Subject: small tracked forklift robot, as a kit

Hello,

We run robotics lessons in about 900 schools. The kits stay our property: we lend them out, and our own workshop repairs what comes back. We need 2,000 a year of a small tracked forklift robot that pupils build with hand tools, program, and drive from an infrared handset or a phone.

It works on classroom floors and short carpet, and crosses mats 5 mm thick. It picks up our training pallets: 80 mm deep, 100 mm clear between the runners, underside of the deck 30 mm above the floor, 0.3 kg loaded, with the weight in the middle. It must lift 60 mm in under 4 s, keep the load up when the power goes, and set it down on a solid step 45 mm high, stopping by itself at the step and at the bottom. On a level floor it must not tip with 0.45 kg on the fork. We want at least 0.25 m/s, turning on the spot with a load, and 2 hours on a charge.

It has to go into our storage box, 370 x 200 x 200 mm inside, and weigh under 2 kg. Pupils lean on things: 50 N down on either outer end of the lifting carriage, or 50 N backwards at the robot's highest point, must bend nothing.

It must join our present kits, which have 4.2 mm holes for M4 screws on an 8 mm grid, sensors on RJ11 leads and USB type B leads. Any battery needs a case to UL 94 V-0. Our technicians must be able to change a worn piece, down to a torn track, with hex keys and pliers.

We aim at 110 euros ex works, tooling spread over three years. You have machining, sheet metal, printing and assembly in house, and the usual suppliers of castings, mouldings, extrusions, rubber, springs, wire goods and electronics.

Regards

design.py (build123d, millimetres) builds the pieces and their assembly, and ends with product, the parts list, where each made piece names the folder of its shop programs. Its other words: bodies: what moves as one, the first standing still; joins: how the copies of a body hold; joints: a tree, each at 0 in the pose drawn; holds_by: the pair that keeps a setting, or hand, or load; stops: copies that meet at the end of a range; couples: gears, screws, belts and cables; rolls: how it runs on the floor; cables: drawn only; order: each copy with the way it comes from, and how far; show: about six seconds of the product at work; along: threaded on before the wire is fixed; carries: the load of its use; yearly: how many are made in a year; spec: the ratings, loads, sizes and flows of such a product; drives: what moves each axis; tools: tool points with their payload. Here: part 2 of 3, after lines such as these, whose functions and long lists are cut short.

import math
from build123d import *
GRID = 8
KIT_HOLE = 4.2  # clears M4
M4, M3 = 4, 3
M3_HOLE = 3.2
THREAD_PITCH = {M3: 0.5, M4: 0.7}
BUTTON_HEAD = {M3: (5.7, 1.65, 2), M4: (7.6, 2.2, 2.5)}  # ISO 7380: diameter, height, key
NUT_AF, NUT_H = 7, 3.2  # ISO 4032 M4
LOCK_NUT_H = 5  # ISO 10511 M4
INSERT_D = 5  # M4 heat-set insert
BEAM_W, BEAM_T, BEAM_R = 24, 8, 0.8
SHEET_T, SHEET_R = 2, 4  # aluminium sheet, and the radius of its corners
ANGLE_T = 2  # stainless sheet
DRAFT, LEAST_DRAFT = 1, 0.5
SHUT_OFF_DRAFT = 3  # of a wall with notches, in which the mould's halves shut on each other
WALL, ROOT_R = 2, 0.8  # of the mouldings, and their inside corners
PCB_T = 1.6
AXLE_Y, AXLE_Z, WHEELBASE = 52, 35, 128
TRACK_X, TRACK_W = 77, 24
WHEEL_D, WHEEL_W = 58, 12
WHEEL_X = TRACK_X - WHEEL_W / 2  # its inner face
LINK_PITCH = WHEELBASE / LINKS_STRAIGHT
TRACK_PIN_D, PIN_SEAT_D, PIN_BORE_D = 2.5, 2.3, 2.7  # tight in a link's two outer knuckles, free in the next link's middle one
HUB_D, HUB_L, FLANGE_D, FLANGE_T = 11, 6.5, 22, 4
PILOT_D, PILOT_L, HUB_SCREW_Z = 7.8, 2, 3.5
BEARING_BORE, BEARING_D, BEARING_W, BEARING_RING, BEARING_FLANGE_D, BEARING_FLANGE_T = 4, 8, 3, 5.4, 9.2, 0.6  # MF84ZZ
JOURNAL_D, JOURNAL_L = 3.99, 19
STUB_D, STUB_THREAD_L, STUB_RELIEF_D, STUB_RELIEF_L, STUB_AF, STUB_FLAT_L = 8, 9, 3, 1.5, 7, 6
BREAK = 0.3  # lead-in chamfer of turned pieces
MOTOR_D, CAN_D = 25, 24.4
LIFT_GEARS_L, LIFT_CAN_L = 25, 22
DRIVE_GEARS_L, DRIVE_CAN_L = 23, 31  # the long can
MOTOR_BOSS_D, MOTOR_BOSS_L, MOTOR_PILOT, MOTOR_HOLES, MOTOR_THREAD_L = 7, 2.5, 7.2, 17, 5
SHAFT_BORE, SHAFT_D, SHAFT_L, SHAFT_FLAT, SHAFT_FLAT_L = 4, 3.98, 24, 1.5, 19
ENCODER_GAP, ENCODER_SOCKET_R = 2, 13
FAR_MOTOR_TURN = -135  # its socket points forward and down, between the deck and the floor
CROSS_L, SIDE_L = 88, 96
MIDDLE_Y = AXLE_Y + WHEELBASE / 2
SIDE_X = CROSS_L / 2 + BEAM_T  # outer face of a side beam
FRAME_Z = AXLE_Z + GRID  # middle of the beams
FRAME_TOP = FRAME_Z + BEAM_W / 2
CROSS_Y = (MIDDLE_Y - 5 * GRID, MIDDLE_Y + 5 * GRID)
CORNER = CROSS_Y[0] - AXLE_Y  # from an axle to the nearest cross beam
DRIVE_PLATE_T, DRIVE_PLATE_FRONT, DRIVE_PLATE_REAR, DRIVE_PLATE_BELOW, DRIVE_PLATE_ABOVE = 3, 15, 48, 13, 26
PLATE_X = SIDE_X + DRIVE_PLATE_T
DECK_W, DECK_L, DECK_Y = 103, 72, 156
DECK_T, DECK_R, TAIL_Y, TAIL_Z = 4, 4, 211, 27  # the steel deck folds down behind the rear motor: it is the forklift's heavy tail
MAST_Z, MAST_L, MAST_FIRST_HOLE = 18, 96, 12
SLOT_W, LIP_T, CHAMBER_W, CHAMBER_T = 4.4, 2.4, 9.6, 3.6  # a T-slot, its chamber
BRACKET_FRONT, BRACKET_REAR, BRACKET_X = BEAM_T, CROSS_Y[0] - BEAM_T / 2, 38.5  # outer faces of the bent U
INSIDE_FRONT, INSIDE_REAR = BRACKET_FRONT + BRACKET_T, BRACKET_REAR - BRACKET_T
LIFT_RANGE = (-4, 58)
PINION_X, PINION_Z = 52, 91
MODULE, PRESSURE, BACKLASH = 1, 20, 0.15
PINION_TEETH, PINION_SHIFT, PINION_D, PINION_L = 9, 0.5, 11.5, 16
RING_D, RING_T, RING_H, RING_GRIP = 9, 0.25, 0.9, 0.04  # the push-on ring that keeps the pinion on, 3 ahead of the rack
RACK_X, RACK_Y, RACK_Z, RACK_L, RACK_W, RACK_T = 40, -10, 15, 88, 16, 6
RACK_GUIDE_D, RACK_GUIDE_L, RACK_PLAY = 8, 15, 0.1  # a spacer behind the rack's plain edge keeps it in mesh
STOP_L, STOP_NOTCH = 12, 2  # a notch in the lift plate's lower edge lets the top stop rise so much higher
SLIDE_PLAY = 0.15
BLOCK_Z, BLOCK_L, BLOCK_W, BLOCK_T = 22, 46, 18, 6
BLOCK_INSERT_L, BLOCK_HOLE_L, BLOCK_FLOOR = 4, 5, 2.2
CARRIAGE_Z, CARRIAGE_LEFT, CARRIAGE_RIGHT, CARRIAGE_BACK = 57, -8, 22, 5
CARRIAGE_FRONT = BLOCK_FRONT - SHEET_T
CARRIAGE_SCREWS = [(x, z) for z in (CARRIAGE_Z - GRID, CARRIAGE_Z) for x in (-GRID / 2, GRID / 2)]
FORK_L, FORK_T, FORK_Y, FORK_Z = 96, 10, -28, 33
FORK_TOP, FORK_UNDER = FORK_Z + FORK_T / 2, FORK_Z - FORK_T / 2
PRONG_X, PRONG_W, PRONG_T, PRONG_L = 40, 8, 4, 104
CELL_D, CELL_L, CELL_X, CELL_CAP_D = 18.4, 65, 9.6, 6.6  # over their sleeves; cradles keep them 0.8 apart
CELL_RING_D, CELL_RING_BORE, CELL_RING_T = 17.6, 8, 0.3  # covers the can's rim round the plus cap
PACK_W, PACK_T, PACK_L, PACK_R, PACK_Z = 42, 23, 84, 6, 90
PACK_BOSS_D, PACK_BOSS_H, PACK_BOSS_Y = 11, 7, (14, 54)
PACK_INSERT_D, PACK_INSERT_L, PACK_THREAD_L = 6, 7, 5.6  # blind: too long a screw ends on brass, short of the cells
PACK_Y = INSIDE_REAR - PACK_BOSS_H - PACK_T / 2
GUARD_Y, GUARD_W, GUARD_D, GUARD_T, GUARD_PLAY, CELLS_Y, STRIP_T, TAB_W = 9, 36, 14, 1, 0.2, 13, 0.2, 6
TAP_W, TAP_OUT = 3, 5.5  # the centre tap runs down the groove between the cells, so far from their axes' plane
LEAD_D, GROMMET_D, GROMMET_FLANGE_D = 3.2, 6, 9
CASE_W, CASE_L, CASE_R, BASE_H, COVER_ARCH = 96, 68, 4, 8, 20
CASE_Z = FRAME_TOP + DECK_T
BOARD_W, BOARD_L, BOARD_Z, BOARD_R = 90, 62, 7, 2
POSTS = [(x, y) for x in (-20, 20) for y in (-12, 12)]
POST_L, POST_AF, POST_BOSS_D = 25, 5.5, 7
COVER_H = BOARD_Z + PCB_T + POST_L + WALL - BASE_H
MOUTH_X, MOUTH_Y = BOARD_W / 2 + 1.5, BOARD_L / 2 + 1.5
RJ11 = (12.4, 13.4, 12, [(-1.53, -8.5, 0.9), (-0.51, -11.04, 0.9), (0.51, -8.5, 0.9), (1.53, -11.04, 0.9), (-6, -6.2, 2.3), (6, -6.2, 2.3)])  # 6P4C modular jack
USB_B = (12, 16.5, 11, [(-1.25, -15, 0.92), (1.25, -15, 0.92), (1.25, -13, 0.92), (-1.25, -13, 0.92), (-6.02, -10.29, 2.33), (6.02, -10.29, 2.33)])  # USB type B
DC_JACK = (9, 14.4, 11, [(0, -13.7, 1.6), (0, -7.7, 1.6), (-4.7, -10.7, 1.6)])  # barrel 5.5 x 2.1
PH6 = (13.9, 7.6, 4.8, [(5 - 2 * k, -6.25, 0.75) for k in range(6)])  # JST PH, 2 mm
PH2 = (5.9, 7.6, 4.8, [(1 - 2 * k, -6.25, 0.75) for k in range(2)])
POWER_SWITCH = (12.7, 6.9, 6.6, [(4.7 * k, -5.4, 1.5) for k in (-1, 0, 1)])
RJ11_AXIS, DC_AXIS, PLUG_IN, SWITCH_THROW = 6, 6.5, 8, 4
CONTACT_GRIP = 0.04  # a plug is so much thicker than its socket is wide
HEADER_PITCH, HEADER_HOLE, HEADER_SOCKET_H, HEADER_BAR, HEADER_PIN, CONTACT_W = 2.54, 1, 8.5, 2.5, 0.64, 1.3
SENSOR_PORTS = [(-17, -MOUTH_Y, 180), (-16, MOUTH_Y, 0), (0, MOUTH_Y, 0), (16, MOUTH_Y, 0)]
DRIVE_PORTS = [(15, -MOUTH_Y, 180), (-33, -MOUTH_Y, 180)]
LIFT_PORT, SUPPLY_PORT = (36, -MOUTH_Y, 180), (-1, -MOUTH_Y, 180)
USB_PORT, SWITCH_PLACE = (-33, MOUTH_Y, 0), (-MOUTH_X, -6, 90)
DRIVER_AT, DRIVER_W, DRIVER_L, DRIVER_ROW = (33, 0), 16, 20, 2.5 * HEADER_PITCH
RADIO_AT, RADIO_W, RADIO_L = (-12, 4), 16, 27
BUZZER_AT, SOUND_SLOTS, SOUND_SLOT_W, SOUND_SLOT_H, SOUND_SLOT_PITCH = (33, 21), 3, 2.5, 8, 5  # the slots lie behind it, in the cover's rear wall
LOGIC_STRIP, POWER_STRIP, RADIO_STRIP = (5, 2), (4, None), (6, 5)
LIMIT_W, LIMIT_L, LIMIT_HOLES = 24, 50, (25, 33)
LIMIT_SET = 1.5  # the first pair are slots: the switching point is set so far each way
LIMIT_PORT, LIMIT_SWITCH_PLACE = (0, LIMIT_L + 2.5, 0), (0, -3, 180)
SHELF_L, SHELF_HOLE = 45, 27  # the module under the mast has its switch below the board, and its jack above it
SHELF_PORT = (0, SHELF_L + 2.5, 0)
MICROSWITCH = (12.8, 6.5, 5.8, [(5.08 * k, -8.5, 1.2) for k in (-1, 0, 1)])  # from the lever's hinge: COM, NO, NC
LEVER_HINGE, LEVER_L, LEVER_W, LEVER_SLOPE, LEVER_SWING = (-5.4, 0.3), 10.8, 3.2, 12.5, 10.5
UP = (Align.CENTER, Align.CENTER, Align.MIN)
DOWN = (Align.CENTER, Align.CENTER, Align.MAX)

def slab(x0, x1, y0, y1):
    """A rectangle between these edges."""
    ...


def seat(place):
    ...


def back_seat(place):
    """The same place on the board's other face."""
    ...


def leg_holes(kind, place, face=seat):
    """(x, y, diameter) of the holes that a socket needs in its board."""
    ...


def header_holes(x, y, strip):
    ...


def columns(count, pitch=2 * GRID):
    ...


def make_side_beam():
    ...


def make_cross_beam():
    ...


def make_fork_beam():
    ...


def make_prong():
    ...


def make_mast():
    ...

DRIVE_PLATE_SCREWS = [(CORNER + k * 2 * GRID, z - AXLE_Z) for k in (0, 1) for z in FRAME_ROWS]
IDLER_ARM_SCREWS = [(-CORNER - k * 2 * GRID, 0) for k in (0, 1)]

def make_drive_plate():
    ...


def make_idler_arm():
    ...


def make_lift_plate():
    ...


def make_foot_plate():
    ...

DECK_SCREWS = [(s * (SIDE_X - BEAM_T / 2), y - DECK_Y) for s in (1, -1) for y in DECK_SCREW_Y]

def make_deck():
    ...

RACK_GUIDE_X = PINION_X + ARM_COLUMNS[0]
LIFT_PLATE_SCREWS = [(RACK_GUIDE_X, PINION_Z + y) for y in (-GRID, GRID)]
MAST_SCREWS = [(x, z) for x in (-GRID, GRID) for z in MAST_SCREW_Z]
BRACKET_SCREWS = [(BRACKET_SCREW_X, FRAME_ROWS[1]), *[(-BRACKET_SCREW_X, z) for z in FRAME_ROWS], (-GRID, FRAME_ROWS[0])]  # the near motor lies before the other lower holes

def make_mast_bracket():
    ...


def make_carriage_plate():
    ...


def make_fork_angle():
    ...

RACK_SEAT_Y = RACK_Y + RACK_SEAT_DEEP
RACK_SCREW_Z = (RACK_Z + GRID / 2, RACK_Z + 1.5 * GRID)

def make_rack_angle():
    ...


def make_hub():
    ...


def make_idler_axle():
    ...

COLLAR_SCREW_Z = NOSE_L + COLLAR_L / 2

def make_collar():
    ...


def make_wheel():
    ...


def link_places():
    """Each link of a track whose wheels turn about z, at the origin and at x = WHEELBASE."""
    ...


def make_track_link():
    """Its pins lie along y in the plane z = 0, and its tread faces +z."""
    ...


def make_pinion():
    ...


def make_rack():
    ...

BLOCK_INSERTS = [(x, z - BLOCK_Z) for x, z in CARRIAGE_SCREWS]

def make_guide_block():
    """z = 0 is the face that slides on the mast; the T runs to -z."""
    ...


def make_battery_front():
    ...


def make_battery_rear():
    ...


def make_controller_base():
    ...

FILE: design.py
def cover_form(inset=0):
    with BuildPart() as form:
        with BuildSketch():
            Rectangle(CASE_W - 2 * inset, CASE_L - 2 * inset)
        extrude(amount=COVER_H - inset, taper=SHUT_OFF_DRAFT)
        fillet(form.edges().filter_by(Axis.Y).group_by(Axis.Z)[-1], COVER_ARCH - inset)
        ends = form.faces().sort_by(Axis.Y)
        fillet([e for face in (ends[0], ends[-1]) for e in face.edges() if e.center().Z > 0.1], CASE_R - inset)
    return form.part


def make_controller_cover():
    outer, room, board_top = cover_form(), cover_form(WALL), BOARD_Z + PCB_T - BASE_H
    ports = [(RJ11, p) for p in SENSOR_PORTS] + [(PH6, p) for p in DRIVE_PORTS] + [(PH2, LIFT_PORT), (DC_JACK, SUPPLY_PORT), (USB_B, USB_PORT), (POWER_SWITCH, SWITCH_PLACE)]
    notches = [(wide + 1, board_top + high + 0.5, place) for (wide, _, high, _), place in ports]
    notches += [(SOUND_SLOT_W, SOUND_SLOT_H, (BUZZER_AT[0] + x, MOUTH_Y, 0)) for x in columns(SOUND_SLOTS, SOUND_SLOT_PITCH)]
    with BuildPart() as cover:
        add(outer)
        add(room, mode=Mode.SUBTRACT)
        for wide, high, (x, y, turn) in notches:
            with BuildSketch(Plane(Location((x, y, 0), (0, 0, turn)) * Plane.XZ.location)) as notch:
                Trapezoid(wide, high, 90 - DRAFT, align=(Align.CENTER, Align.MIN))
                fillet(notch.vertices().group_by(Axis.Y)[-1], 0.5)
            extrude(amount=2 * WALL, both=True, mode=Mode.SUBTRACT)
        with Locations(*[(x, y, COVER_H - WALL) for x, y in POSTS]):  # cups that find the standoffs
            Cone(4.6, 4.7, 2, align=DOWN)
            Cone(3.5, 3.3, 2, align=DOWN, mode=Mode.SUBTRACT)
            Cylinder(M3_HOLE / 2, WALL, align=UP, mode=Mode.SUBTRACT)
    return cover.part


# ======================================================================== boards


def bare_board(outline, holes):
    with BuildPart() as board:
        extrude(outline, amount=PCB_T)
        for d in sorted({d for _, _, d in holes}):
            with Locations(*[(x, y) for x, y, size in holes if size == d]):
                Cylinder(d / 2, PCB_T, align=UP, mode=Mode.SUBTRACT)
    return board.part


DRIVER_ROWS = [(-DRIVER_ROW, 0, LOGIC_STRIP), (DRIVER_ROW, 0, POWER_STRIP)]
MODULE_SOCKETS = [*[(DRIVER_AT[0] + x, DRIVER_AT[1] + y, strip) for x, y, strip in DRIVER_ROWS], (*RADIO_AT, RADIO_STRIP)]
MODULE_HOLES = [hole for socket in MODULE_SOCKETS for hole in header_holes(*socket)]


def make_main_board():
    holes = [(x, y, M3_HOLE) for x, y in POSTS] + MODULE_HOLES
    for kind, places in ((RJ11, SENSOR_PORTS), (PH6, DRIVE_PORTS), (PH2, [LIFT_PORT]), (DC_JACK, [SUPPLY_PORT]), (USB_B, [USB_PORT]), (POWER_SWITCH, [SWITCH_PLACE])):
        holes += [h for place in places for h in leg_holes(kind, place)]
    return bare_board(RectangleRounded(BOARD_W, BOARD_L, BOARD_R), holes)


def make_driver_board():
    return bare_board(RectangleRounded(DRIVER_W, DRIVER_L, 1), [hole for row in DRIVER_ROWS for hole in header_holes(*row)])


def make_limit_board():
    holes = [(x, LIMIT_HOLES[1], KIT_HOLE) for x in (-GRID, GRID)] + leg_holes(RJ11, LIMIT_PORT) + leg_holes(MICROSWITCH, LIMIT_SWITCH_PLACE)
    with BuildSketch() as outline:
        RectangleRounded(LIMIT_W, LIMIT_L, BOARD_R, align=(Align.CENTER, Align.MIN))
        with Locations((-GRID, LIMIT_HOLES[0]), (GRID, LIMIT_HOLES[0])):
            SlotCenterToCenter(2 * LIMIT_SET, KIT_HOLE, rotation=90, mode=Mode.SUBTRACT)
    return bare_board(outline.sketch, holes)


def make_shelf_board():
    holes = [(x, SHELF_HOLE, KIT_HOLE) for x in (-GRID, GRID)] + leg_holes(RJ11, SHELF_PORT, back_seat) + leg_holes(MICROSWITCH, LIMIT_SWITCH_PLACE)
    return bare_board(RectangleRounded(LIMIT_W, SHELF_L, BOARD_R, align=(Align.CENTER, Align.MIN)), holes)


# ======================================================================== bought parts


def make_screw(d, length):
    head_d, head_h, key = BUTTON_HEAD[d]
    with BuildPart() as screw:
        with BuildSketch(Plane.XZ):
            with BuildLine():
                Polyline((0.2 * head_d, head_h), (0, head_h), (0, -length), (0.38 * d, -length), (d / 2, 0.12 * d - length), (d / 2, 0), (head_d / 2, 0), (head_d / 2, 0.15 * head_h))
                RadiusArc((0.2 * head_d, head_h), (head_d / 2, 0.15 * head_h), 0.55 * head_d)
            make_face()
        revolve(axis=Axis.Z)
        with BuildSketch(Plane.XY.offset(head_h)):
            RegularPolygon(key / 2, 6, major_radius=False)
        extrude(amount=-0.6 * head_h, mode=Mode.SUBTRACT)
    return screw.part


def make_set_screw(length):
    with BuildPart() as screw:
        Cylinder(M3 / 2, length, align=DOWN)
        chamfer(screw.edges().group_by(Axis.Z)[0], 0.36)
        with BuildSketch():
            RegularPolygon(0.75, 6, major_radius=False)
        extrude(amount=-0.39 * length, mode=Mode.SUBTRACT)
    return screw.part


def make_hexagon(af, length, d, depth):
    """A nut or a standoff, threaded so deep from each end."""
    with BuildPart() as hexagon:
        Cylinder(0.585 * af, length, align=UP)
        chamfer(hexagon.edges().filter_by(GeomType.CIRCLE), 0.08 * af)
        with BuildSketch():
            RegularPolygon(af / 2, 6, major_radius=False, rotation=30)
        extrude(amount=length, mode=Mode.INTERSECT)
        with Locations((0, 0, 0), (0, 0, length - depth)):
            Cylinder(d / 2, depth, align=UP, mode=Mode.SUBTRACT)
    return hexagon.part


def make_lock_nut():
    nut = make_hexagon(NUT_AF, NUT_H, M4, NUT_H)
    with BuildPart() as lock_nut:
        add(nut)
        with Locations((0, 0, NUT_H)):
            Cone(3.3, 2.8, LOCK_NUT_H - NUT_H, align=UP)
        Cylinder(M4 / 2, LOCK_NUT_H, align=UP, mode=Mode.SUBTRACT)
    return lock_nut.part


def make_rack_guide():
    with BuildPart() as spacer:
        Cylinder(RACK_GUIDE_D / 2, RACK_GUIDE_L, align=UP)
        chamfer(spacer.edges().filter_by(GeomType.CIRCLE), BREAK)
        Cylinder(M4 / 2, RACK_GUIDE_L, align=UP, mode=Mode.SUBTRACT)
    return spacer.part


def make_pinion_ring():
    bore, knee = SHAFT_D / 2 - RING_GRIP, RING_D / 2 - 1.2
    with BuildPart() as ring:
        with BuildSketch(Plane.XZ):
            Polygon((knee, 0), (RING_D / 2, 0), (RING_D / 2, RING_T), (knee, RING_T), (bore, RING_H), (bore, RING_H - RING_T), align=None)
        revolve(axis=Axis.Z)
        with PolarLocations(bore + 0.2, 6):  # slits between its prongs
            Box(2, 0.4, RING_H, align=UP, mode=Mode.SUBTRACT)
    return ring.part


def make_insert(d, length, thread_l):
    with BuildPart() as insert:
        Cylinder(d / 2, length, align=DOWN)
        Cylinder(M4 / 2, thread_l, align=DOWN, mode=Mode.SUBTRACT)
    return insert.part


def make_track_pin():
    with BuildPart() as pin:
        Cylinder(TRACK_PIN_D / 2, TRACK_W, align=UP)
        chamfer(pin.edges().filter_by(GeomType.CIRCLE), 0.25)
    return pin.part


def make_bearing_outer():
    with BuildPart() as ring:
        Cylinder(BEARING_FLANGE_D / 2, BEARING_FLANGE_T, align=UP)
        Cylinder(BEARING_D / 2, BEARING_W, align=UP)
        Cylinder(BEARING_RING / 2 + 0.1, BEARING_W, align=UP, mode=Mode.SUBTRACT)
    return ring.part


def make_bearing_inner():
    with BuildPart() as ring:
        Cylinder(BEARING_RING / 2, BEARING_W, align=UP)
        Cylinder(BEARING_BORE / 2, BEARING_W, align=UP, mode=Mode.SUBTRACT)
    return ring.part


def gearmotor(gears_l, can_l):
    """Gearbox and can: the face lies on z = 0 and the shaft points to +z."""
    end = -gears_l - can_l
    with BuildPart() as motor:
        Cylinder(CAN_D / 2, -end, align=DOWN)
        fillet(motor.edges().group_by(Axis.Z)[0], 1)
        Cylinder(MOTOR_D / 2, gears_l, align=DOWN)
        Cylinder(MOTOR_BOSS_D / 2, MOTOR_BOSS_L, align=UP)
        with Locations((0, 0, end)):
            Cylinder(3.2, ENCODER_GAP, align=DOWN)  # rear bush
            with GridLocations(MOTOR_HOLES, 0, 2, 1):
                Box(0.5, 2, ENCODER_GAP + 2, align=DOWN)  # terminals
        with Locations((0, 0, MOTOR_BOSS_L)):
            Cylinder(SHAFT_BORE / 2 + 0.01, 8, align=DOWN, mode=Mode.SUBTRACT)
        with GridLocations(MOTOR_HOLES, 0, 2, 1):
            Cylinder(M3 / 2, MOTOR_THREAD_L, align=DOWN, mode=Mode.SUBTRACT)
    return motor.part


def make_lift_motor():
    return gearmotor(LIFT_GEARS_L, LIFT_CAN_L)


ENCODER_Z = -DRIVE_GEARS_L - DRIVE_CAN_L - ENCODER_GAP - 1.2
ENCODER_SEAT = Plane((0, ENCODER_SOCKET_R, ENCODER_Z), x_dir=(-1, 0, 0), z_dir=(0, 0, -1)).location


def make_drive_motor():
    motor, socket = gearmotor(DRIVE_GEARS_L, DRIVE_CAN_L), ph_housing(PH6)
    with BuildPart() as drive:
        add(motor)
        with BuildSketch(Plane.XY.offset(ENCODER_Z)):  # the encoder's board, magnet and socket
            Circle(11)
            add(slab(-7, 7, 0, ENCODER_SOCKET_R))
        extrude(amount=1.2)
        with Locations((0, 0, ENCODER_Z)):
            Cylinder(5, 3.5, align=DOWN)
        with Locations(ENCODER_SEAT):
            add(socket)
    return drive.part


def make_motor_shaft():
    with BuildPart() as shaft:
        with Locations((0, 0, SHAFT_L)):
            Cylinder(SHAFT_D / 2, SHAFT_L + 5.4, align=DOWN)
        chamfer(shaft.edges().group_by(Axis.Z)[-1], BREAK)
        with Locations((0, SHAFT_FLAT + SHAFT_D / 2, SHAFT_L)):
            Box(SHAFT_D, SHAFT_D, SHAFT_FLAT_L, align=DOWN, mode=Mode.SUBTRACT)
    return shaft.part


def make_cell():
    with BuildPart() as cell:
        Cylinder(CELL_D / 2, CELL_L - CELL_RING_T, align=UP)
        chamfer(cell.edges().filter_by(GeomType.CIRCLE), 0.4)
        Cylinder(CELL_CAP_D / 2, CELL_L, align=UP)
    return cell.part


def make_cell_ring():
    with BuildPart() as ring:
        Cylinder(CELL_RING_D / 2, CELL_RING_T, align=DOWN)
        Cylinder(CELL_RING_BORE / 2, CELL_RING_T, align=DOWN, mode=Mode.SUBTRACT)
    return ring.part


def make_cell_strip():
    with BuildPart() as strip:
        Box(2 * CELL_X + 8, STRIP_T, 8, align=(Align.CENTER, Align.MIN, Align.CENTER))
    return strip.part


def make_protection_board():
    on_y = (Align.CENTER, Align.MIN, Align.CENTER)
    with BuildPart() as guard:
        Box(GUARD_W, GUARD_T, GUARD_D, align=on_y)
        with Locations((0, GUARD_T, 0)):
            Box(8, 1.5, 4, align=on_y)  # switches and thermistor
    return guard.part


def folded_tab(wide, high, z0, z1):
    """A strip folded to a U, whose legs lie at y = 0 and y = high, and whose back at z0."""
    with BuildPart() as tab:
        with BuildSketch(Plane.YZ):
            add(slab(0, high, z0, z1))
            add(slab(STRIP_T, high - STRIP_T, z0 + STRIP_T, z1), mode=Mode.SUBTRACT)
        extrude(amount=wide / 2, both=True)
    return tab.part


def make_cell_tab():
    """One leg lies on the protection board's pad B- or B+, the other under a cell."""
    return folded_tab(TAB_W, CELLS_Y - GUARD_Y - GUARD_T, -TAB_W / 2, TAB_W / 2)


def make_centre_tap():
    """One leg lies on the board's pad BM, the other on the strip that links the cells."""
    return folded_tab(TAP_W, CELLS_Y + CELL_L + 2 * STRIP_T - GUARD_Y - GUARD_T, -TAP_OUT - STRIP_T, -2.3)


def make_grommet():
    with BuildPart() as grommet:
        Cylinder(GROMMET_D / 2, WALL + 0.1, align=UP)
        with Locations((0, 0, -1.5), (0, 0, WALL + 0.1)):
            Cylinder(GROMMET_FLANGE_D / 2, 1.5, align=UP)
        Cylinder(LEAD_D / 2, 10, mode=Mode.SUBTRACT)
    return grommet.part


def housing(kind, legs=True):
    """A socket's block on its legs: the board's top is z = 0, the mouth lies at y = 0."""
    wide, deep, high, pins = kind
    with BuildPart() as block:
        Box(wide, deep, high, align=(Align.CENTER, Align.MAX, Align.MIN))
        for x, y, d in pins if legs else ():
            with Locations((x, y, 1)):
                Cylinder(d / 2 - 0.1, PCB_T + 2.4, align=DOWN)
    return block.part


MOUTH = (Align.CENTER, Align.MAX, Align.CENTER)
GRIP = (Align.CENTER, Align.MIN, Align.CENTER)


def ph_tongue(kind, grip=0):
    """The keyed part of a JST PH plug that enters its socket."""
    with BuildPart() as tongue:
        with Locations((0, 0, kind[2] / 2)):
            Box(kind[0] - 1.2 + grip, 5, 3.4, align=MOUTH)
            with Locations((0, 0, 1)):
                Box(1.6, 5, 2.8, align=MOUTH)
    return tongue.part


def ph_housing(kind, legs=False):
    block, tongue = housing(kind, legs), ph_tongue(kind)
    with BuildPart() as socket:
        add(block)
        add(tongue, mode=Mode.SUBTRACT)
    return socket.part


def make_motor_plug(kind):
    tongue = ph_tongue(kind, CONTACT_GRIP)
    with BuildPart() as plug:
        add(tongue)
        with Locations((0, 0, kind[2] / 2)):
            Box(kind[0], 3, 4.4, align=GRIP)
    return plug.part


def make_rj11_jack():
    block = housing(RJ11)
    with BuildPart() as jack:
        add(block)
        with Locations((0, 0, RJ11_AXIS)):
            Box(9.8, PLUG_IN, 6.8, align=MOUTH, mode=Mode.SUBTRACT)
            with Locations((0, 0, 3.4)):
                Box(4, PLUG_IN, 2.8, align=MOUTH, mode=Mode.SUBTRACT)
            with Locations((0, -1.5, 3.9)):  # room behind the latch's catch
                Box(4, PLUG_IN - 1.5, 3, align=MOUTH, mode=Mode.SUBTRACT)
    return jack.part


def make_rj11_plug():
    with BuildPart() as plug:
        with Locations((0, -PLUG_IN, RJ11_AXIS)):
            Box(9.7, 13, 6.7, align=GRIP)
        with BuildSketch(Plane.YZ):  # the latch
            with Locations((0, RJ11_AXIS)):
                Polygon((-7.5, 3), (-6.5, 3), (-6.5, 3.8), (4.5, 4), (4.5, 4.7), (-1.6, 4.7), (-1.6, 5.3), (-7.5, 4.4), align=None)
        extrude(amount=1.7, both=True)
    return plug.part


def make_usb_socket():
    block = housing(USB_B)
    with BuildPart() as socket:
        add(block)
        with BuildSketch(Plane.XZ) as mouth:
            with Locations((0, USB_B[2] / 2)):
                Rectangle(8.5, 7.8)
                chamfer(mouth.vertices().group_by(Axis.Y)[-1], 1.4)
                Rectangle(5.6, 3.2, mode=Mode.SUBTRACT)
        extrude(amount=PLUG_IN, mode=Mode.SUBTRACT)
    return socket.part


def dc_barrel(grip=0):
    with BuildPart() as barrel:
        with BuildSketch(Plane.XZ):
            with Locations((0, DC_AXIS)):
                Circle((5.5 + grip) / 2)
                Circle(1.05, mode=Mode.SUBTRACT)
        extrude(amount=9.5)
    return barrel.part


def make_dc_socket():
    block, barrel = housing(DC_JACK), dc_barrel(-CONTACT_GRIP)
    with BuildPart() as socket:
        add(block)
        add(barrel, mode=Mode.SUBTRACT)
    return socket.part


DC_GRIP_L = 20


def make_dc_plug():
    barrel = dc_barrel()
    with BuildPart() as plug:
        add(barrel)
        with Locations(Plane((0, 0, DC_AXIS), z_dir=(0, 1, 0))):
            Cone(4.2, 3, DC_GRIP_L, align=UP)
    return plug.part


def make_power_switch():
    block = housing(POWER_SWITCH)
    with BuildPart() as switch:
        add(block)
        with Locations((0, 0, POWER_SWITCH[2] / 2)):
            Box(3 + SWITCH_THROW, 2, 3.2, align=MOUTH, mode=Mode.SUBTRACT)
    return switch.part


def make_power_slider():
    with BuildPart() as slider:
        with Locations((-SWITCH_THROW / 2, -1.95, POWER_SWITCH[2] / 2)):
            Box(3, 7, 3, align=GRIP)
    return slider.part


def make_microswitch():
    block = housing(MICROSWITCH)
    with BuildPart() as switch:
        add(block)
        with Locations(*[(x, y, 0) for x, y, _ in MICROSWITCH[3]]):  # terminals, bent down into the board
            Box(1, 2.5, 1, align=(Align.CENTER, Align.MIN, Align.MIN))
        with Locations((*LEVER_HINGE, MICROSWITCH[2] / 2)):
            Cylinder(0.65, LEVER_W + 0.2, mode=Mode.SUBTRACT)
    return switch.part


def make_microswitch_lever():
    with BuildPart() as lever:
        with Locations(Location((*LEVER_HINGE, MICROSWITCH[2] / 2), (0, 0, LEVER_SLOPE))):
            Cylinder(0.6, LEVER_W)
            Box(LEVER_L, 0.3, LEVER_W, align=(Align.MIN, Align.CENTER, Align.CENTER))
    return lever.part


def make_socket_contact():
    with BuildPart() as contact:
        Box(CONTACT_W, CONTACT_W, HEADER_SOCKET_H, align=UP)
        Cylinder(0.4, 3, align=DOWN)
        with Locations((0, 0, HEADER_SOCKET_H)):
            Box(HEADER_PIN - CONTACT_GRIP, HEADER_PIN, 6.5, align=DOWN, mode=Mode.SUBTRACT)
    return contact.part


def pin_places(strip):
    return [(x, y) for x, y, _ in header_holes(0, 0, strip)]


def make_header_socket(strip):
    with BuildPart() as socket:
        Box(HEADER_BAR, strip[0] * HEADER_PITCH, HEADER_SOCKET_H, align=UP)
        with Locations(*pin_places(strip)):
            Box(CONTACT_W, CONTACT_W, HEADER_SOCKET_H, align=UP, mode=Mode.SUBTRACT)
    return socket.part


def make_header_pin():
    """It hangs under its board, whose underside is z = 0."""
    with BuildPart() as pin:
        with Locations((0, 0, 3)):
            Box(HEADER_PIN, HEADER_PIN, 3 + HEADER_BAR + 6, align=DOWN)
    return pin.part


def make_header_bar(strip):
    with BuildPart() as bar:
        Box(HEADER_BAR, strip[0] * HEADER_PITCH, HEADER_BAR, align=DOWN)
        with Locations(*pin_places(strip)):
            Box(HEADER_PIN, HEADER_PIN, HEADER_BAR, align=DOWN, mode=Mode.SUBTRACT)
    return bar.part


def make_radio():
    with BuildPart() as radio:
        with BuildSketch():
            add(slab(-2, RADIO_L - 2, -RADIO_W / 2, RADIO_W / 2))
            with Locations(*pin_places(RADIO_STRIP)):
                Circle(HEADER_HOLE / 2, mode=Mode.SUBTRACT)
        extrude(amount=1)
        with Locations((10, 0, 1)):
            Box(13, 12, 1.8, align=UP)  # shield
    return radio.part


# ======================================================================== places

X, Y, Z = Vector(1, 0, 0), Vector(0, 1, 0), Vector(0, 0, 1)
SIDES = (1, -1)  # near, far


def at(x, y, z, axis=Z, x_dir=None):
    return Plane((x, y, z), x_dir=x_dir, z_dir=axis).location


def driven(side, x):
    """On a drive wheel's axis, so far from the middle: z points outward, y up and x toward the idler."""
    return at(side * x, MIDDLE_Y - side * WHEELBASE / 2, AXLE_Z, X * side, Y * side)


def idle(side, x):
    return driven(side, x) * Pos(WHEELBASE, 0)


def plate_holes(side, x, column):
    """The three screws of one side that stand in line with a cross beam (0), or in the next column (1)."""
    return [*(driven(side, x) * Pos(*hole) for hole in DRIVE_PLATE_SCREWS[2 * column:2 * column + 2]), idle(side, x) * Pos(*IDLER_ARM_SCREWS[column])]


FLIP = Rot(180, 0, 0)
HUB_X = WHEEL_X - HUB_L - FLANGE_T
IDLER_COLLAR_X = WHEEL_X + WHEEL_W + BEARING_FLANGE_T
PINION_BACK = SHAFT_L - SHAFT_FLAT_L  # from the motor's face: it stops where the flat ends
drive_motors = [driven(1, SIDE_X), driven(-1, SIDE_X) * Rot(0, 0, FAR_MOTOR_TURN)]
links = [at(s * TRACK_X, AXLE_Y, AXLE_Z, X, Y) * place for s in SIDES for place in link_places()]
bearings = [idle(s, x) * Rot(turn, 0, 0) for s in SIDES for x, turn in ((WHEEL_X - BEARING_FLANGE_T, 0), (IDLER_COLLAR_X, 180))]
lift_axis = at(PINION_X, BRACKET_FRONT, PINION_Z, -Y, X)
lift_shaft = lift_axis * Rot(0, 0, 180)
collars = [idle(s, IDLER_COLLAR_X) for s in SIDES]
block_place = at(0, -SLIDE_PLAY, BLOCK_Z, -Y, X)
pack_front, pack_rear = at(0, PACK_Y, PACK_Z, -Y, X), at(0, PACK_Y, PACK_Z, Y, -X)
cells = [at(CELL_X, PACK_Y, PACK_Z + CELLS_Y), at(-CELL_X, PACK_Y, PACK_Z + CELLS_Y + CELL_L, -Z)]  # plus up, plus down
case = Pos(0, DECK_Y, CASE_Z)
board = case * Pos(0, 0, BOARD_Z)
MODULE_Z = PCB_T + HEADER_SOCKET_H + HEADER_BAR
driver, radio = board * Pos(*DRIVER_AT, MODULE_Z), board * Pos(*RADIO_AT, MODULE_Z)
module_sockets = [board * Pos(x, y, PCB_T) for x, y, _ in MODULE_SOCKETS]
limits = [at(-FORK_L / 2, FORK_Y, FORK_Z - LIMIT_HOLES[0], -X, -Y), at(0, BEAM_T / 2 - SHELF_HOLE, MAST_Z - SHEET_T, -Z, -X)]  # floor switch, shelf switch
microswitches = [m * seat(LIMIT_SWITCH_PLACE) for m in limits]
jacks = [board * seat(p) for p in SENSOR_PORTS] + [limits[0] * seat(LIMIT_PORT), limits[1] * back_seat(SHELF_PORT)]
rj11_plugs = [jacks[4], jacks[1], jacks[5], jacks[0]]
drive_plugs = [place for m, p in zip(drive_motors, DRIVE_PORTS) for place in (m * ENCODER_SEAT, board * seat(p))]
lift_plug, dc_plug, power = board * seat(LIFT_PORT), board * seat(SUPPLY_PORT), board * seat(SWITCH_PLACE)
FORK_SCREWS = [(x, FORK_Y + y) for x in (PRONG_X, -PRONG_X) for y in (-GRID, GRID)]


def radial(place, z, tip, length):
    """A set screw whose tip stands so far from the axis of place."""
    return place * at(0, tip + length, z, Y)


if __name__ == "__main__":
    side_beam, cross_beam, prong, drive_plate, idler_arm = make_side_beam(), make_cross_beam(), make_prong(), make_drive_plate(), make_idler_arm()
    wheel, track_link, track_pin, hub, idler_axle, collar = make_wheel(), make_track_link(), make_track_pin(), make_hub(), make_idler_axle(), make_collar()
    bearing_outer, bearing_inner, drive_motor, shaft = make_bearing_outer(), make_bearing_inner(), make_drive_motor(), make_motor_shaft()
    microswitch, lever, jack, rj11_plug = make_microswitch(), make_microswitch_lever(), make_rj11_jack(), make_rj11_plug()
    drive_socket, drive_plug, cell, cell_ring, cell_tab = ph_housing(PH6, legs=True), make_motor_plug(PH6), make_cell(), make_cell_ring(), make_cell_tab()
    contact, header_pin = make_socket_contact(), make_header_pin()
    m4 = {length: make_screw(M4, length) for length in (6, 8, 10, 14, 16, 20)}
    m3 = {length: make_screw(M3, length) for length in (6, 16)}
    nut, lock_nut, post = make_hexagon(NUT_AF, NUT_H, M4, NUT_H), make_lock_nut(), make_hexagon(POST_AF, POST_L, M3, 8)
    hub_set_screw, collar_set_screw = make_set_screw(4), make_set_screw(3)
    block_insert, pack_insert = make_insert(INSERT_D, BLOCK_INSERT_L, BLOCK_INSERT_L), make_insert(PACK_INSERT_D, PACK_INSERT_L, PACK_THREAD_L)
    assembly = Compound(children=[
        *[at(s * (SIDE_X - BEAM_T / 2), MIDDLE_Y, FRAME_Z, X, Y) * side_beam for s in SIDES],  # Side beam
        *[at(0, y, FRAME_Z, -Y, X) * cross_beam for y in CROSS_Y],  # Cross beam
        *[driven(s, SIDE_X) * drive_plate for s in SIDES],  # Drive plate
        *[idle(s, SIDE_X) * idler_arm for s in SIDES],  # Idler arm
        *[place * m4[20] for s in SIDES for place in plate_holes(s, PLATE_X, 0)],  # Frame screw
        *[idle(s, SIDE_X) * Pos(-CORNER, 2 * GRID) * m4[16] for s in SIDES],  # Corner screw
        *[place * m4[16] for s in SIDES for place in plate_holes(s, PLATE_X, 1)],  # Plate screw
        *[place * FLIP * nut for s in SIDES for place in plate_holes(s, CROSS_L / 2, 1)],  # Plate nut
        *[place * drive_motor for place in drive_motors],  # Drive motor
        *[driven(s, SIDE_X) * shaft for s in SIDES],  # Drive shaft
        *[place * Pos(x, 0, DRIVE_PLATE_T) * m3[6] for place in drive_motors for x in columns(2, MOTOR_HOLES)],  # Drive motor screw
        *[driven(s, HUB_X) * hub for s in SIDES],  # Hub
        *[radial(driven(s, HUB_X), HUB_SCREW_Z, SHAFT_FLAT, 4) * hub_set_screw for s in SIDES],  # Hub set screw
        *[axle(s, WHEEL_X) * wheel for axle in (driven, idle) for s in SIDES],  # Wheel
        *[driven(s, WHEEL_X + WHEEL_W) * Pos(x, 0) * m4[16] for s in SIDES for x in (-GRID, GRID)],  # Wheel screw
        *[idle(s, PLATE_X) * idler_axle for s in SIDES],  # Idler axle
        *[idle(s, SIDE_X) * FLIP * lock_nut for s in SIDES],  # Axle nut
        *[place * bearing_outer for place in bearings],  # Bearing outer ring
        *[place * bearing_inner for place in bearings],  # Bearing inner ring
        *[place * collar for place in collars],  # Collar
        *[radial(place, COLLAR_SCREW_Z, JOURNAL_D / 2, 3) * collar_set_screw for place in collars],  # Collar set screw
        *[place * track_link for place in links],  # Track link
        *[place * at(LINK_PITCH / 2, -TRACK_W / 2, 0, Y) * track_pin for place in links],  # Track pin
        Location() * make_mast_bracket(),  # Mast bracket-1
        *[at(x, BRACKET_REAR + BEAM_T, z, Y) * m4[16] for x, z in BRACKET_SCREWS],  # Bracket screw
        *[at(x, INSIDE_REAR, z, -Y, X) * nut for x, z in BRACKET_SCREWS],  # Bracket nut
        Pos(0, 0, MAST_Z) * make_mast(),  # Mast-1
        *[at(x, INSIDE_FRONT, z, Y) * m4[10] for x, z in MAST_SCREWS],  # Mast screw
        *[at(x, BEAM_T / 2, MAST_Z + MAST_L) * m4[8] for x in (-GRID, GRID)],  # Top screw
        Pos(0, 0, MAST_Z - SHEET_T) * make_foot_plate(),  # Foot plate-1
        *[limits[1] * Pos(x, SHELF_HOLE, PCB_T) * m4[10] for x in (-GRID, GRID)],  # Foot screw
        lift_axis * make_lift_plate(),  # Lift plate-1
        *[at(x, BRACKET_FRONT - SHEET_T, z, -Y) * m4[10] for x, z in LIFT_PLATE_SCREWS],  # Lift plate screw
        *[at(x, INSIDE_FRONT, z, Y, X) * nut for x, z in LIFT_PLATE_SCREWS],  # Lift plate nut
        at(RACK_GUIDE_X, BRACKET_FRONT - SHEET_T, PINION_Z, -Y) * make_rack_guide(),  # Rack guide-1
        at(RACK_GUIDE_X, INSIDE_FRONT, PINION_Z, Y) * m4[14],  # Guide screw-1
        lift_axis * make_lift_motor(),  # Lift motor-1
        lift_shaft * shaft,  # Lift shaft-1
        *[lift_axis * Pos(x, 0, SHEET_T) * m3[6] for x in columns(2, MOTOR_HOLES)],  # Lift motor screw
        lift_shaft * Pos(0, 0, PINION_BACK) * make_pinion(),  # Pinion-1
        lift_shaft * Pos(0, 0, PINION_BACK + PINION_L) * make_pinion_ring(),  # Pinion ring-1
        block_place * make_guide_block(),  # Guide block-1
        *[block_place * Pos(x, y, BLOCK_T) * block_insert for x, y in BLOCK_INSERTS],  # Block insert
        Pos(0, 0, CARRIAGE_Z) * make_carriage_plate(),  # Carriage plate-1
        Location() * make_fork_angle(),  # Fork angle-1
        *[at(x, CARRIAGE_FRONT - ANGLE_T, z, -Y) * m4[8] for x, z in CARRIAGE_SCREWS],  # Carriage screw
        Pos(0, FORK_Y, FORK_Z) * make_fork_beam(),  # Fork beam-1
        *[at(x, FORK_Y + GRID, FORK_TOP + ANGLE_T) * m4[16] for x in (-GRID, GRID)],  # Fork screw
        *[at(x, FORK_Y + GRID, FORK_UNDER, -Z) * nut for x in (-GRID, GRID)],  # Fork nut
        *[at(s * PRONG_X, FORK_Y + BEAM_W / 2 - PRONG_L / 2, FORK_UNDER - PRONG_T, Z, Y) * prong for s in SIDES],  # Prong
        *[at(x, y, FORK_TOP + (ANGLE_T if x == RACK_X else 0)) * m4[20] for x, y in FORK_SCREWS],  # Prong screw
        *[at(x, y, FORK_UNDER - PRONG_T, -Z, Y) * nut for x, y in FORK_SCREWS],  # Prong nut
        Pos(RACK_X, 0, 0) * make_rack_angle(),  # Rack angle-1
        at(RACK_X, RACK_Y + RACK_T, RACK_Z, -Y, X) * make_rack(),  # Rack-1
        *[at(RACK_X, RACK_SEAT_Y - ANGLE_T, z, -Y) * m4[14] for z in RACK_SCREW_Z],  # Rack screw
        at(RACK_X, RACK_Y + RACK_T, RACK_SCREW_Z[1], Y, X) * lock_nut,  # Rack nut-1
        at(RACK_X, RACK_Y + RACK_T, RACK_SCREW_Z[0], Y, X) * make_hexagon(NUT_AF, STOP_L, M4, STOP_L),  # Top stop-1
        limits[0] * make_limit_board(),  # Limit board-1
        limits[1] * make_shelf_board(),  # Shelf board-1
        *[place * microswitch for place in microswitches],  # Microswitch
        *[place * lever for place in microswitches],  # Microswitch lever
        *[limits[0] * Pos(x, LIMIT_HOLES[0], PCB_T) * m4[6] for x in (-GRID, GRID)],  # Limit screw
        pack_front * make_battery_front(),  # Battery front-1
        pack_rear * make_battery_rear(),  # Battery rear-1
        *[pack_rear * Pos(0, y, PACK_T / 2 + PACK_BOSS_H) * pack_insert for y in PACK_BOSS_Y],  # Battery insert
        *[at(0, BRACKET_REAR, PACK_Z + y, Y) * m4[8] for y in PACK_BOSS_Y],  # Battery screw
        *[place * cell for place in cells],  # Cell
        *[place * Pos(0, 0, CELL_L) * cell_ring for place in cells],  # Cell ring
        pack_front * Pos(0, CELLS_Y + CELL_L) * make_cell_strip(),  # Cell strip-1
        pack_front * Pos(0, GUARD_Y) * make_protection_board(),  # Protection board-1
        *[pack_front * Pos(s * CELL_X, GUARD_Y + GUARD_T) * cell_tab for s in SIDES],  # Cell tab
        pack_rear * Pos(0, GUARD_Y + GUARD_T) * make_centre_tap(),  # Centre tap-1
        at(0, PACK_Y, PACK_Z) * make_grommet(),  # Grommet-1
        Pos(0, DECK_Y, FRAME_TOP) * make_deck(),  # Deck-1
        *[case * Pos(x, y) * m4[10] for x, y in DECK_SCREWS],  # Deck screw
        case * make_controller_base(),  # Controller base-1
        board * make_main_board(),  # Main board-1
        *[board * Pos(x, y, PCB_T) * post for x, y in POSTS],  # Standoff

        *[case * at(x, y, -DECK_T, -Z) * m3[16] for x, y in POSTS],  # Board screw
        case * Pos(0, 0, BASE_H) * make_controller_cover(),  # Controller cover-1
        *[case * Pos(x, y, BASE_H + COVER_H) * m3[6] for x, y in POSTS],  # Cover screw
        *[place * jack for place in jacks],  # RJ11 jack
        *[place * rj11_plug for place in rj11_plugs],  # RJ11 plug
        *[board * seat(p) * drive_socket for p in DRIVE_PORTS],  # Drive socket
        *[place * drive_plug for place in drive_plugs],  # Drive plug
        lift_plug * ph_housing(PH2, legs=True),  # Lift socket-1
        lift_plug * make_motor_plug(PH2),  # Lift plug-1
        dc_plug * make_dc_socket(),  # Supply socket-1
        dc_plug * make_dc_plug(),  # Supply plug-1
        board * seat(USB_PORT) * make_usb_socket(),  # USB socket-1
        power * make_power_switch(),  # Power switch-1
        power * make_power_slider(),  # Power slider-1
        module_sockets[0] * make_header_socket(LOGIC_STRIP),  # Logic socket-1
        module_sockets[1] * make_header_socket(POWER_STRIP),  # Driver socket-1
        driver * make_driver_board(),  # Driver board-1
        driver * Pos(-DRIVER_ROW, 0) * make_header_bar(LOGIC_STRIP),  # Logic header-1
        driver * Pos(DRIVER_ROW, 0) * make_header_bar(POWER_STRIP),  # Driver header-1
        module_sockets[2] * make_header_socket(RADIO_STRIP),  # Radio socket-1
        radio * make_radio(),  # Radio module-1
        radio * make_header_bar(RADIO_STRIP),  # Radio header-1
        *[board * Pos(x, y, PCB_T) * contact for x, y, _ in MODULE_HOLES],  # Socket contact
        *[board * Pos(x, y, MODULE_Z) * header_pin for x, y, _ in MODULE_HOLES],  # Header pin
    ])


# ======================================================================== product


def copies(name, *numbers):
    """copies("Pin", 1, 3): Pin-1 to Pin-3."""
    return [f"{name}-{k}" for k in range(numbers[0], numbers[-1] + 1)]


def made(folder, material, finish, **more):
    return {"folder": folder, "material": material, "finish": finish, **more}


def bought(name, material, finish, grams, **more):
    return {"bought": name, "material": material, "finish": finish, "grams": grams, **more}


def thread(d, start, end, male=False):
    return {"male": male, "d": d, "pitch": THREAD_PITCH[d], "from": list(start), "to": list(end)}


def point(place, x=0, y=0, z=0):
    return [round(v, 3) for v in (place * Pos(x, y, z)).position]


def way(place, x=0, y=0, z=0):
    return [round(b - a, 3) for a, b in zip(point(place), point(place, x, y, z))]


def put(names, toward, travel=25):
    return {"put": [names] if isinstance(names, str) else names, "from": list(toward), "travel": travel}


def first(*names):
    return {"put": list(names)}


def lead_end(body, plug, y, z, outward):
    """Where a lead leaves (1) or enters (-1) its plug."""
    return [body, point(plug, 0, y, z), way(plug, 0, outward, 0)]


ORANGE, ORANGE_ABS, BLACK = "#e8862a anodised aluminium", "#ee8a3c plastic", "black plastic"
PROFILE, BAR_STOCK, SHEET, STAINLESS = "aluminium 6063-T6", "aluminium 6061-T6", "aluminium 5052-H32", "stainless steel 304"
BRASS, FREE_CUTTING, ACETAL = "brass C360", "stainless steel 303", "acetal (POM)"
DRIVE_MOTOR = "gear motor 25 mm, 6 V, 97 rpm, 75:1, rated 0.16 N m at 0.5 A, 0.65 N m stall, 1.8 A, 4 mm D shaft 24 long, Hall encoder"
LIFT_MOTOR = "gear motor 25 mm, 6 V, 42 rpm, 172:1, 0.41 N m stall, 0.6 A, 4 mm D shaft 24 long, with leads"
BEARING, LIMIT_SWITCH, SLIDE_SWITCH = "flanged ball bearing MF84ZZ, 4 x 8 x 3", "subminiature microswitch with lever, 13 x 6, 3 A, PCB, right angle", "slide switch SPDT, 12.7 x 6.9, 3 A 30 V, right angle"
SOCKET_STRIP, PIN_STRIP = "socket strip, 2.54 pitch, 8.5 high, 3 A", "pin strip, 2.54 pitch, 6 mm mating length, 3 A"
MOTOR_THREADS = [thread(M3, (x, 0, 0), (x, 0, -MOTOR_THREAD_L)) for x in columns(2, MOTOR_HOLES)]
SCREWS = {"Frame": "M4x20", "Corner": "M4x16", "Plate": "M4x16", "Wheel": "M4x16", "Bracket": "M4x16", "Mast": "M4x10", "Top": "M4x8", "Foot": "M4x10", "Lift plate": "M4x10", "Guide": "M4x14", "Carriage": "M4x8",
          "Fork": "M4x16", "Prong": "M4x20", "Rack": "M4x14", "Limit": "M4x6", "Battery": "M4x8", "Deck": "M4x10", "Drive motor": "M3x6", "Lift motor": "M3x6", "Board": "M3x16", "Cover": "M3x6"}
LINKS = len(link_places())
LIMIT_BOARDS = ("Limit board-1", "Shelf board-1")
PINS_BEFORE = [sum(len(header_holes(*socket)) for socket in MODULE_SOCKETS[:k]) for k in range(len(MODULE_SOCKETS) + 1)]


def strip(k, kind):
    """The socket or the header of a plug-in module, with its metal: 0 and 1 are the driver's, 2 is the radio's."""
    return [f"{('Logic', 'Driver', 'Radio')[k]} {kind}-1", *copies("Socket contact" if kind == "socket" else "Header pin", PINS_BEFORE[k] + 1, PINS_BEFORE[k + 1])]


def limit_steps(k):
    return {"group": f"limit {k}", "steps": [first(LIMIT_BOARDS[k - 1]), put([f"Microswitch-{k}", f"Microswitch lever-{k}"], way(microswitches[k - 1], z=1)), put(f"RJ11 jack-{k + 4}", way(jacks[k + 3], z=1))]}


def side_steps(k, s):
    """Motor, wheels and track of one side."""
    out, pair, three = X * s, lambda name: copies(name, 2 * k - 1, 2 * k), lambda name: copies(name, 3 * k - 2, 3 * k)
    chain = range(LINKS * (k - 1) + 1, LINKS * k + 1)
    return [
        {"group": f"drive {k}", "steps": [first(f"Drive plate-{k}"), put([f"Drive motor-{k}", f"Drive shaft-{k}"], -out, 30), put(pair("Drive motor screw"), out),
                                          put(f"Hub-{k}", out, 30), put(f"Hub set screw-{k}", Z, 12)]},
        put(f"@drive {k}", out, 80), put(f"Idler arm-{k}", out), put(three("Frame screw") + three("Plate screw"), out), put(three("Plate nut"), -out, 10),
        put(f"Idler axle-{k}", out), put(f"Axle nut-{k}", -out, 10),
        {"group": f"idler {k}", "steps": [first(f"Wheel-{k + 2}"), put([f"Bearing outer ring-{2 * k - 1}", f"Bearing inner ring-{2 * k - 1}"], -out, 10), put([f"Bearing outer ring-{2 * k}", f"Bearing inner ring-{2 * k}"], out, 10)]},
        # Wheels and links lie flat in a nest on the bench, whose floor backs the links and stops the pins flush.
        {"group": f"track {k}", "steps": [first(f"Wheel-{k}"), put(f"@idler {k}", out), *[put(f"Track link-{n}", way(links[n - 1], z=1), 15) for n in chain], put([f"Track pin-{n}" for n in chain], out, 30)]},
        put(f"@track {k}", out, 40), put(pair("Wheel screw"), out), put(f"Collar-{k}", out), put(f"Collar set screw-{k}", Z, 10),
    ]


product = {
    "name": "Tracked",
    "yearly": 2000,
    "pieces": {
        "Side beam": made("side_beam", PROFILE, ORANGE), "Cross beam": made("cross_beam", PROFILE, ORANGE), "Mast": made("mast", PROFILE, ORANGE),
        "Fork beam": made("fork_beam", PROFILE, ORANGE), "Prong": made("prong", BAR_STOCK, ORANGE),
        "Drive plate": made("drive_plate", SHEET, ORANGE), "Idler arm": made("idler_arm", SHEET, ORANGE), "Lift plate": made("lift_plate", SHEET, ORANGE), "Foot plate": made("foot_plate", SHEET, ORANGE), "Deck": made("deck", STAINLESS, "stainless steel"),
        "Mast bracket": made("mast_bracket", SHEET, ORANGE), "Carriage plate": made("carriage_plate", SHEET, ORANGE),
        "Fork angle": made("fork_angle", STAINLESS, "stainless steel"), "Rack angle": made("rack_angle", STAINLESS, "stainless steel"),
        "Hub": made("hub", BRASS, "brass"), "Collar": made("collar", BRASS, "nickel"),
        "Idler axle": made("idler_axle", FREE_CUTTING, "stainless steel", threads=[thread(M4, (0, 0, -STUB_THREAD_L), (0, 0, -STUB_RELIEF_L), male=True)]),
        "Wheel": made("wheel", "ABS", "#e8602c plastic"), "Track link": made("track_link", "TPU", "black rubber"),
        "Rack": made("rack", ACETAL, "white plastic"), "Pinion": made("pinion", "PA6", BLACK), "Guide block": made("guide_block", ACETAL, "white plastic"),
        "Battery front": made("battery_front", "ABS V0", ORANGE_ABS), "Battery rear": made("battery_rear", "ABS V0", ORANGE_ABS),
        "Controller base": made("controller_base", "ABS", BLACK), "Controller cover": made("controller_cover", "PC", "clear"),
        "Main board": made("main_board", "FR4", BLACK), "Driver board": made("driver_board", "FR4", "red plastic"), "Limit board": made("limit_board", "FR4", BLACK), "Shelf board": made("shelf_board", "FR4", BLACK),
        "Drive motor": bought(DRIVE_MOTOR, "steel", "zinc steel", 92, threads=MOTOR_THREADS), "Drive shaft": bought(DRIVE_MOTOR, "steel", "steel", 3),
        "Lift motor": bought(LIFT_MOTOR, "steel", "zinc steel", 70, threads=MOTOR_THREADS), "Lift shaft": bought(LIFT_MOTOR, "steel", "steel", 3),
        "Bearing outer ring": bought(BEARING, "bearing steel", "steel", 0.45), "Bearing inner ring": bought(BEARING, "bearing steel", "steel", 0.2),
        "Track pin": {"bought": "ISO2338 2.5x24", "finish": "stainless steel"},
        # The wheel screws pass through ABS: they are bought with a nylon locking patch (DIN 267-28), and go in dry.
        **{f"{name} screw": {"bought": f"ISO7380 {size}", "finish": "stainless steel"} for name, size in SCREWS.items()},
        **{f"{name} nut": {"bought": "ISO4032 M4", "finish": "stainless steel"} for name in ("Plate", "Bracket", "Lift plate", "Fork", "Prong")},
        **{f"{name} nut": {"bought": "ISO10511 M4", "finish": "stainless steel"} for name in ("Axle", "Rack")},
        "Hub set screw": {"bought": "ISO4026 M3x4"}, "Collar set screw": {"bought": "ISO4026 M3x3"},  # these and the motor screws go in with thread-locker
        "Rack guide": bought("aluminium round spacer M4 x 15, threaded, outside 8", "aluminium", ORANGE, 1.6, threads=[thread(M4, (0, 0, 0), (0, 0, RACK_GUIDE_L))]),
        "Pinion ring": bought("push-on retaining ring for a 4 shaft, 9 across, spring steel clip", "spring steel", "blackened steel", 0.1),
        "Block insert": {"bought": "INSERT M4x4"},
        "Battery insert": bought("blind heat-set insert M4, closed end, 6 across, 7 long, brass", "brass", "brass", 1.1, threads=[thread(M4, (0, 0, 0), (0, 0, -PACK_THREAD_L))]),
        "Top stop": bought("hexagon standoff M4 x 12, female-female, 7 across flats, brass", "brass", "nickel", 3.2, threads=[thread(M4, (0, 0, 0), (0, 0, STOP_L))]),
        "Standoff": bought("hexagon standoff M3 x 25, female-female, 5.5 across flats, brass", "brass", "nickel", 4.7, threads=[thread(M3, (0, 0, 0), (0, 0, 8)), thread(M3, (0, 0, POST_L), (0, 0, POST_L - 8))]),
        "Cell": bought("lithium-ion cell 18650, 3.7 V 2500 mAh, flat top, nickel-plated steel can in an insulating shrink sleeve", "steel", "blue plastic", 46),
        "Cell ring": bought("insulating ring for an 18650 cell, self-adhesive fish paper", "card", "green paint", 0.06), "Cell strip": bought("battery tab, nickel-plated steel strip 8 x 0.2, 27 long", "steel", "nickel", 0.4),
        "Protection board": bought("2S lithium protection board 7.4 V 4 A with thermistor and balancer, pads B-, BM, B+, P-, P+", "FR4", "green plastic", 3),
        "Centre tap": bought("battery tab, nickel-plated steel strip 3 x 0.2, folded, taped between its ends", "steel", "nickel", 0.35),
        "Cell tab": bought("battery tab, nickel-plated steel strip 6 x 0.2, folded", "steel", "nickel", 0.15),
        "Grommet": bought("cord grip grommet for a 3.2 lead, 6 hole, 2 wall", "rubber", "black rubber", 0.3),
        "Microswitch": bought(LIMIT_SWITCH, "pbt", BLACK, 0.5), "Microswitch lever": bought(LIMIT_SWITCH, "stainless steel 301", "stainless steel", 0.1),
        "Power switch": bought(SLIDE_SWITCH, "steel", "zinc steel", 1.5), "Power slider": bought(SLIDE_SWITCH, "pom", BLACK, 0.1),
        "RJ11 jack": bought("RJ11 jack 6P4C, right angle, for boards", "pbt", "dark grey plastic", 2), "RJ11 plug": bought("RJ11 plug 6P4C", "PC", "clear", 0.8),
        "Drive socket": bought("JST PH socket, 6 way, side entry, 2 A", "pa6", "white plastic", 0.4), "Drive plug": bought("JST PH plug, 6 way, 2 A", "pa6", "white plastic", 0.4),
        "Lift socket": bought("JST PH socket, 2 way, side entry, 2 A", "pa6", "white plastic", 0.2), "Lift plug": bought("JST PH plug, 2 way, 2 A", "pa6", "white plastic", 0.2),
        "Supply socket": bought("DC power jack PJ-102AH, 5.5 x 2.1, right angle, 24 V 5 A", "pbt", BLACK, 1.7), "Supply plug": bought("DC barrel plug 5.5 x 2.1, moulded, 2.5 A", "pvc", BLACK, 4),
        "USB socket": bought("USB type B socket, right angle, for boards", "steel", "nickel", 3.5),
        "Radio module": bought("Bluetooth 4.1 serial module, 5 V 20 mA", "FR4", "blue plastic", 2.5),
        "Logic socket": bought(SOCKET_STRIP, "pbt", BLACK, 0.25), "Driver socket": bought(SOCKET_STRIP, "pbt", BLACK, 0.2), "Radio socket": bought(SOCKET_STRIP, "pbt", BLACK, 0.3), "Socket contact": bought(SOCKET_STRIP, "phosphor bronze", "gold", 0.04),
        "Logic header": bought(PIN_STRIP, "pbt", BLACK, 0.1), "Driver header": bought(PIN_STRIP, "pbt", BLACK, 0.08), "Radio header": bought(PIN_STRIP, "pbt", BLACK, 0.12), "Header pin": bought(PIN_STRIP, "brass", "gold", 0.04),
    },
    "bodies": {
        "frame": ["Side beam-1"],
        **{f"{name} drive": [f"Drive shaft-{k}", f"Hub-{k}", f"Hub set screw-{k}", f"Wheel-{k}", *copies("Wheel screw", 2 * k - 1, 2 * k)] for k, name in ((1, "left"), (2, "right"))},
        **{f"{name} idler": [f"Wheel-{k + 2}", *copies("Bearing outer ring", 2 * k - 1, 2 * k)] for k, name in ((1, "left"), (2, "right"))},
        "pinion": ["Lift shaft-1", "Pinion-1", "Pinion ring-1"],
        "carriage": ["Guide block-1", *copies("Block insert", 1, 4), "Carriage plate-1", "Fork angle-1", *copies("Carriage screw", 1, 4), "Fork beam-1", *copies("Fork screw", 1, 2), *copies("Fork nut", 1, 2),
                     *copies("Prong", 1, 2), *copies("Prong screw", 1, 4), *copies("Prong nut", 1, 4), "Rack angle-1", "Rack-1", *copies("Rack screw", 1, 2), "Rack nut-1", "Top stop-1",
                     "Limit board-1", "Microswitch-1", *copies("Limit screw", 1, 2), "RJ11 jack-5", "RJ11 plug-1"],
        "floor lever": ["Microswitch lever-1"], "shelf lever": ["Microswitch lever-2"], "slider": ["Power slider-1"],
    },
    "joins": [
        *[[f"Track pin-{n}", f"Track link-{n}", "press"] for n in range(1, 2 * LINKS + 1)],
        *[[f"Bearing outer ring-{n + 1}", f"Wheel-{n // 2 + 3}", "press"] for n in range(4)],
        # The knurled inserts are melted in with a hot tip
        *[[name, "Guide block-1", "press"] for name in copies("Block insert", 1, 4)], *[[name, "Battery rear-1", "press"] for name in copies("Battery insert", 1, 2)],
        ["Pinion ring-1", "Lift shaft-1", "press"],  # the ring's prongs spring open and bite the shaft
        ["Battery front-1", "Battery rear-1", "weld"],  # ultrasonic; the ridge that melts is not drawn
        *[[f"Cell-{k}", other, "weld"] for k in (1, 2) for other in ("Cell strip-1", f"Cell tab-{k}")],
        *[[f"Cell ring-{k}", f"Cell-{k}", "glue"] for k in (1, 2)], ["Centre tap-1", "Cell strip-1", "weld"],
        *[[name, "Protection board-1", "solder"] for name in ("Cell tab-1", "Centre tap-1", "Cell tab-2")],
        *[[name, "Main board-1", "solder"] for name in [*copies("RJ11 jack", 1, 4), *copies("Drive socket", 1, 2), *copies("Socket contact", 1, len(MODULE_HOLES)), "Lift socket-1", "Supply socket-1", "USB socket-1", "Power switch-1"]],
        *[[name, LIMIT_BOARDS[k - 1], "solder"] for k in (1, 2) for name in (f"Microswitch-{k}", f"RJ11 jack-{k + 4}")],
        # Header pins, motor plugs and the supply plug are held by their contact springs, and pull out by hand
        *[[f"Header pin-{k}", other, how] for k in range(1, len(MODULE_HOLES) + 1)
          for other, how in (("Driver board-1" if k <= PINS_BEFORE[2] else "Radio module-1", "solder"), (f"Socket contact-{k}", "press"))],
        *[[f"RJ11 plug-{k + 1}", f"RJ11 jack-{n}", "snap"] for k, n in enumerate((5, 2, 6, 1))],
        *[[f"Drive plug-{k + 1}", socket, "press"] for k, socket in enumerate(("Drive motor-1", "Drive socket-1", "Drive motor-2", "Drive socket-2"))],
        ["Lift plug-1", "Lift socket-1", "press"], ["Supply plug-1", "Supply socket-1", "press"],
    ],
    "joints": [
        *[{"name": f"{name} track", "type": "hinge", "on": "frame", "moves": f"{name} drive", "at": point(driven(s, TRACK_X)), "axis": [1, 0, 0]} for s, name in zip(SIDES, ("left", "right"))],
        *[{"name": f"{name} idler", "type": "hinge", "on": "frame", "moves": f"{name} idler", "at": point(idle(s, TRACK_X)), "axis": [1, 0, 0]} for s, name in zip(SIDES, ("left", "right"))],
        # The mast's slot is greased.
        {"name": "lift", "type": "slide", "on": "frame", "moves": "carriage", "at": [0, LIP_T, BLOCK_Z + BLOCK_L / 2], "axis": [0, 0, 1], "range": list(LIFT_RANGE)},
        {"name": "lift pinion", "type": "hinge", "on": "frame", "moves": "pinion", "at": point(lift_axis), "axis": [0, 1, 0]},
        # The floor, or the face of a shelf that the raised fork reaches over, presses a lever; the switch's own spring returns it
        *[{"name": f"{name} switch", "type": "hinge", "on": body, "moves": f"{name} lever", "at": point(place, *LEVER_HINGE, MICROSWITCH[2] / 2), "axis": way(place, z=-1), "range": [0, LEVER_SWING], "holds_by": "load"}
          for name, body, place in zip(("floor", "shelf"), ("carriage", "frame"), microswitches)],
        {"name": "power", "type": "slide", "on": "frame", "moves": "slider", "at": point(power, z=POWER_SWITCH[2] / 2), "axis": way(power, x=1), "range": [0, SWITCH_THROW], "holds_by": ["Power switch-1", "Power slider-1"]},
    ],
    "stops": [{"joint": "lift", "at": LIFT_RANGE[0], "between": ["Guide block-1", "Foot plate-1"]}, {"joint": "lift", "at": LIFT_RANGE[1], "between": ["Top stop-1", "Lift plate-1"]}],
    "couples": [
        {"follows": "lift pinion", "drive": "lift", "ratio": 360 / (math.pi * MODULE * PINION_TEETH), "between": ["Pinion-1", "Rack-1"]},
        *[{"follows": f"{name} idler", "drive": f"{name} track", "between": [f"Wheel-{k + 2}", f"Wheel-{k}"], "belt": f"Track link-{LINKS * (k - 1) + 10}"} for k, name in ((1, "left"), (2, "right"))],
    ],
    "rolls": {"along": [0, -1, 0], "wheels": [["left track", "Wheel-1"], ["right track", "Wheel-2"]]},
    "drives": [  # each peak is that of its driver's current limit
        *[{"joint": f"{name} track", "by": [f"Drive motor-{k}", f"Drive shaft-{k}"], "rated": 0.16, "peak": 0.25, "speed": 582} for k, name in ((1, "left"), (2, "right"))],
        {"joint": "lift", "by": ["Lift motor-1", "Lift shaft-1"], "rated": 22, "peak": 23, "speed": 20},
    ],
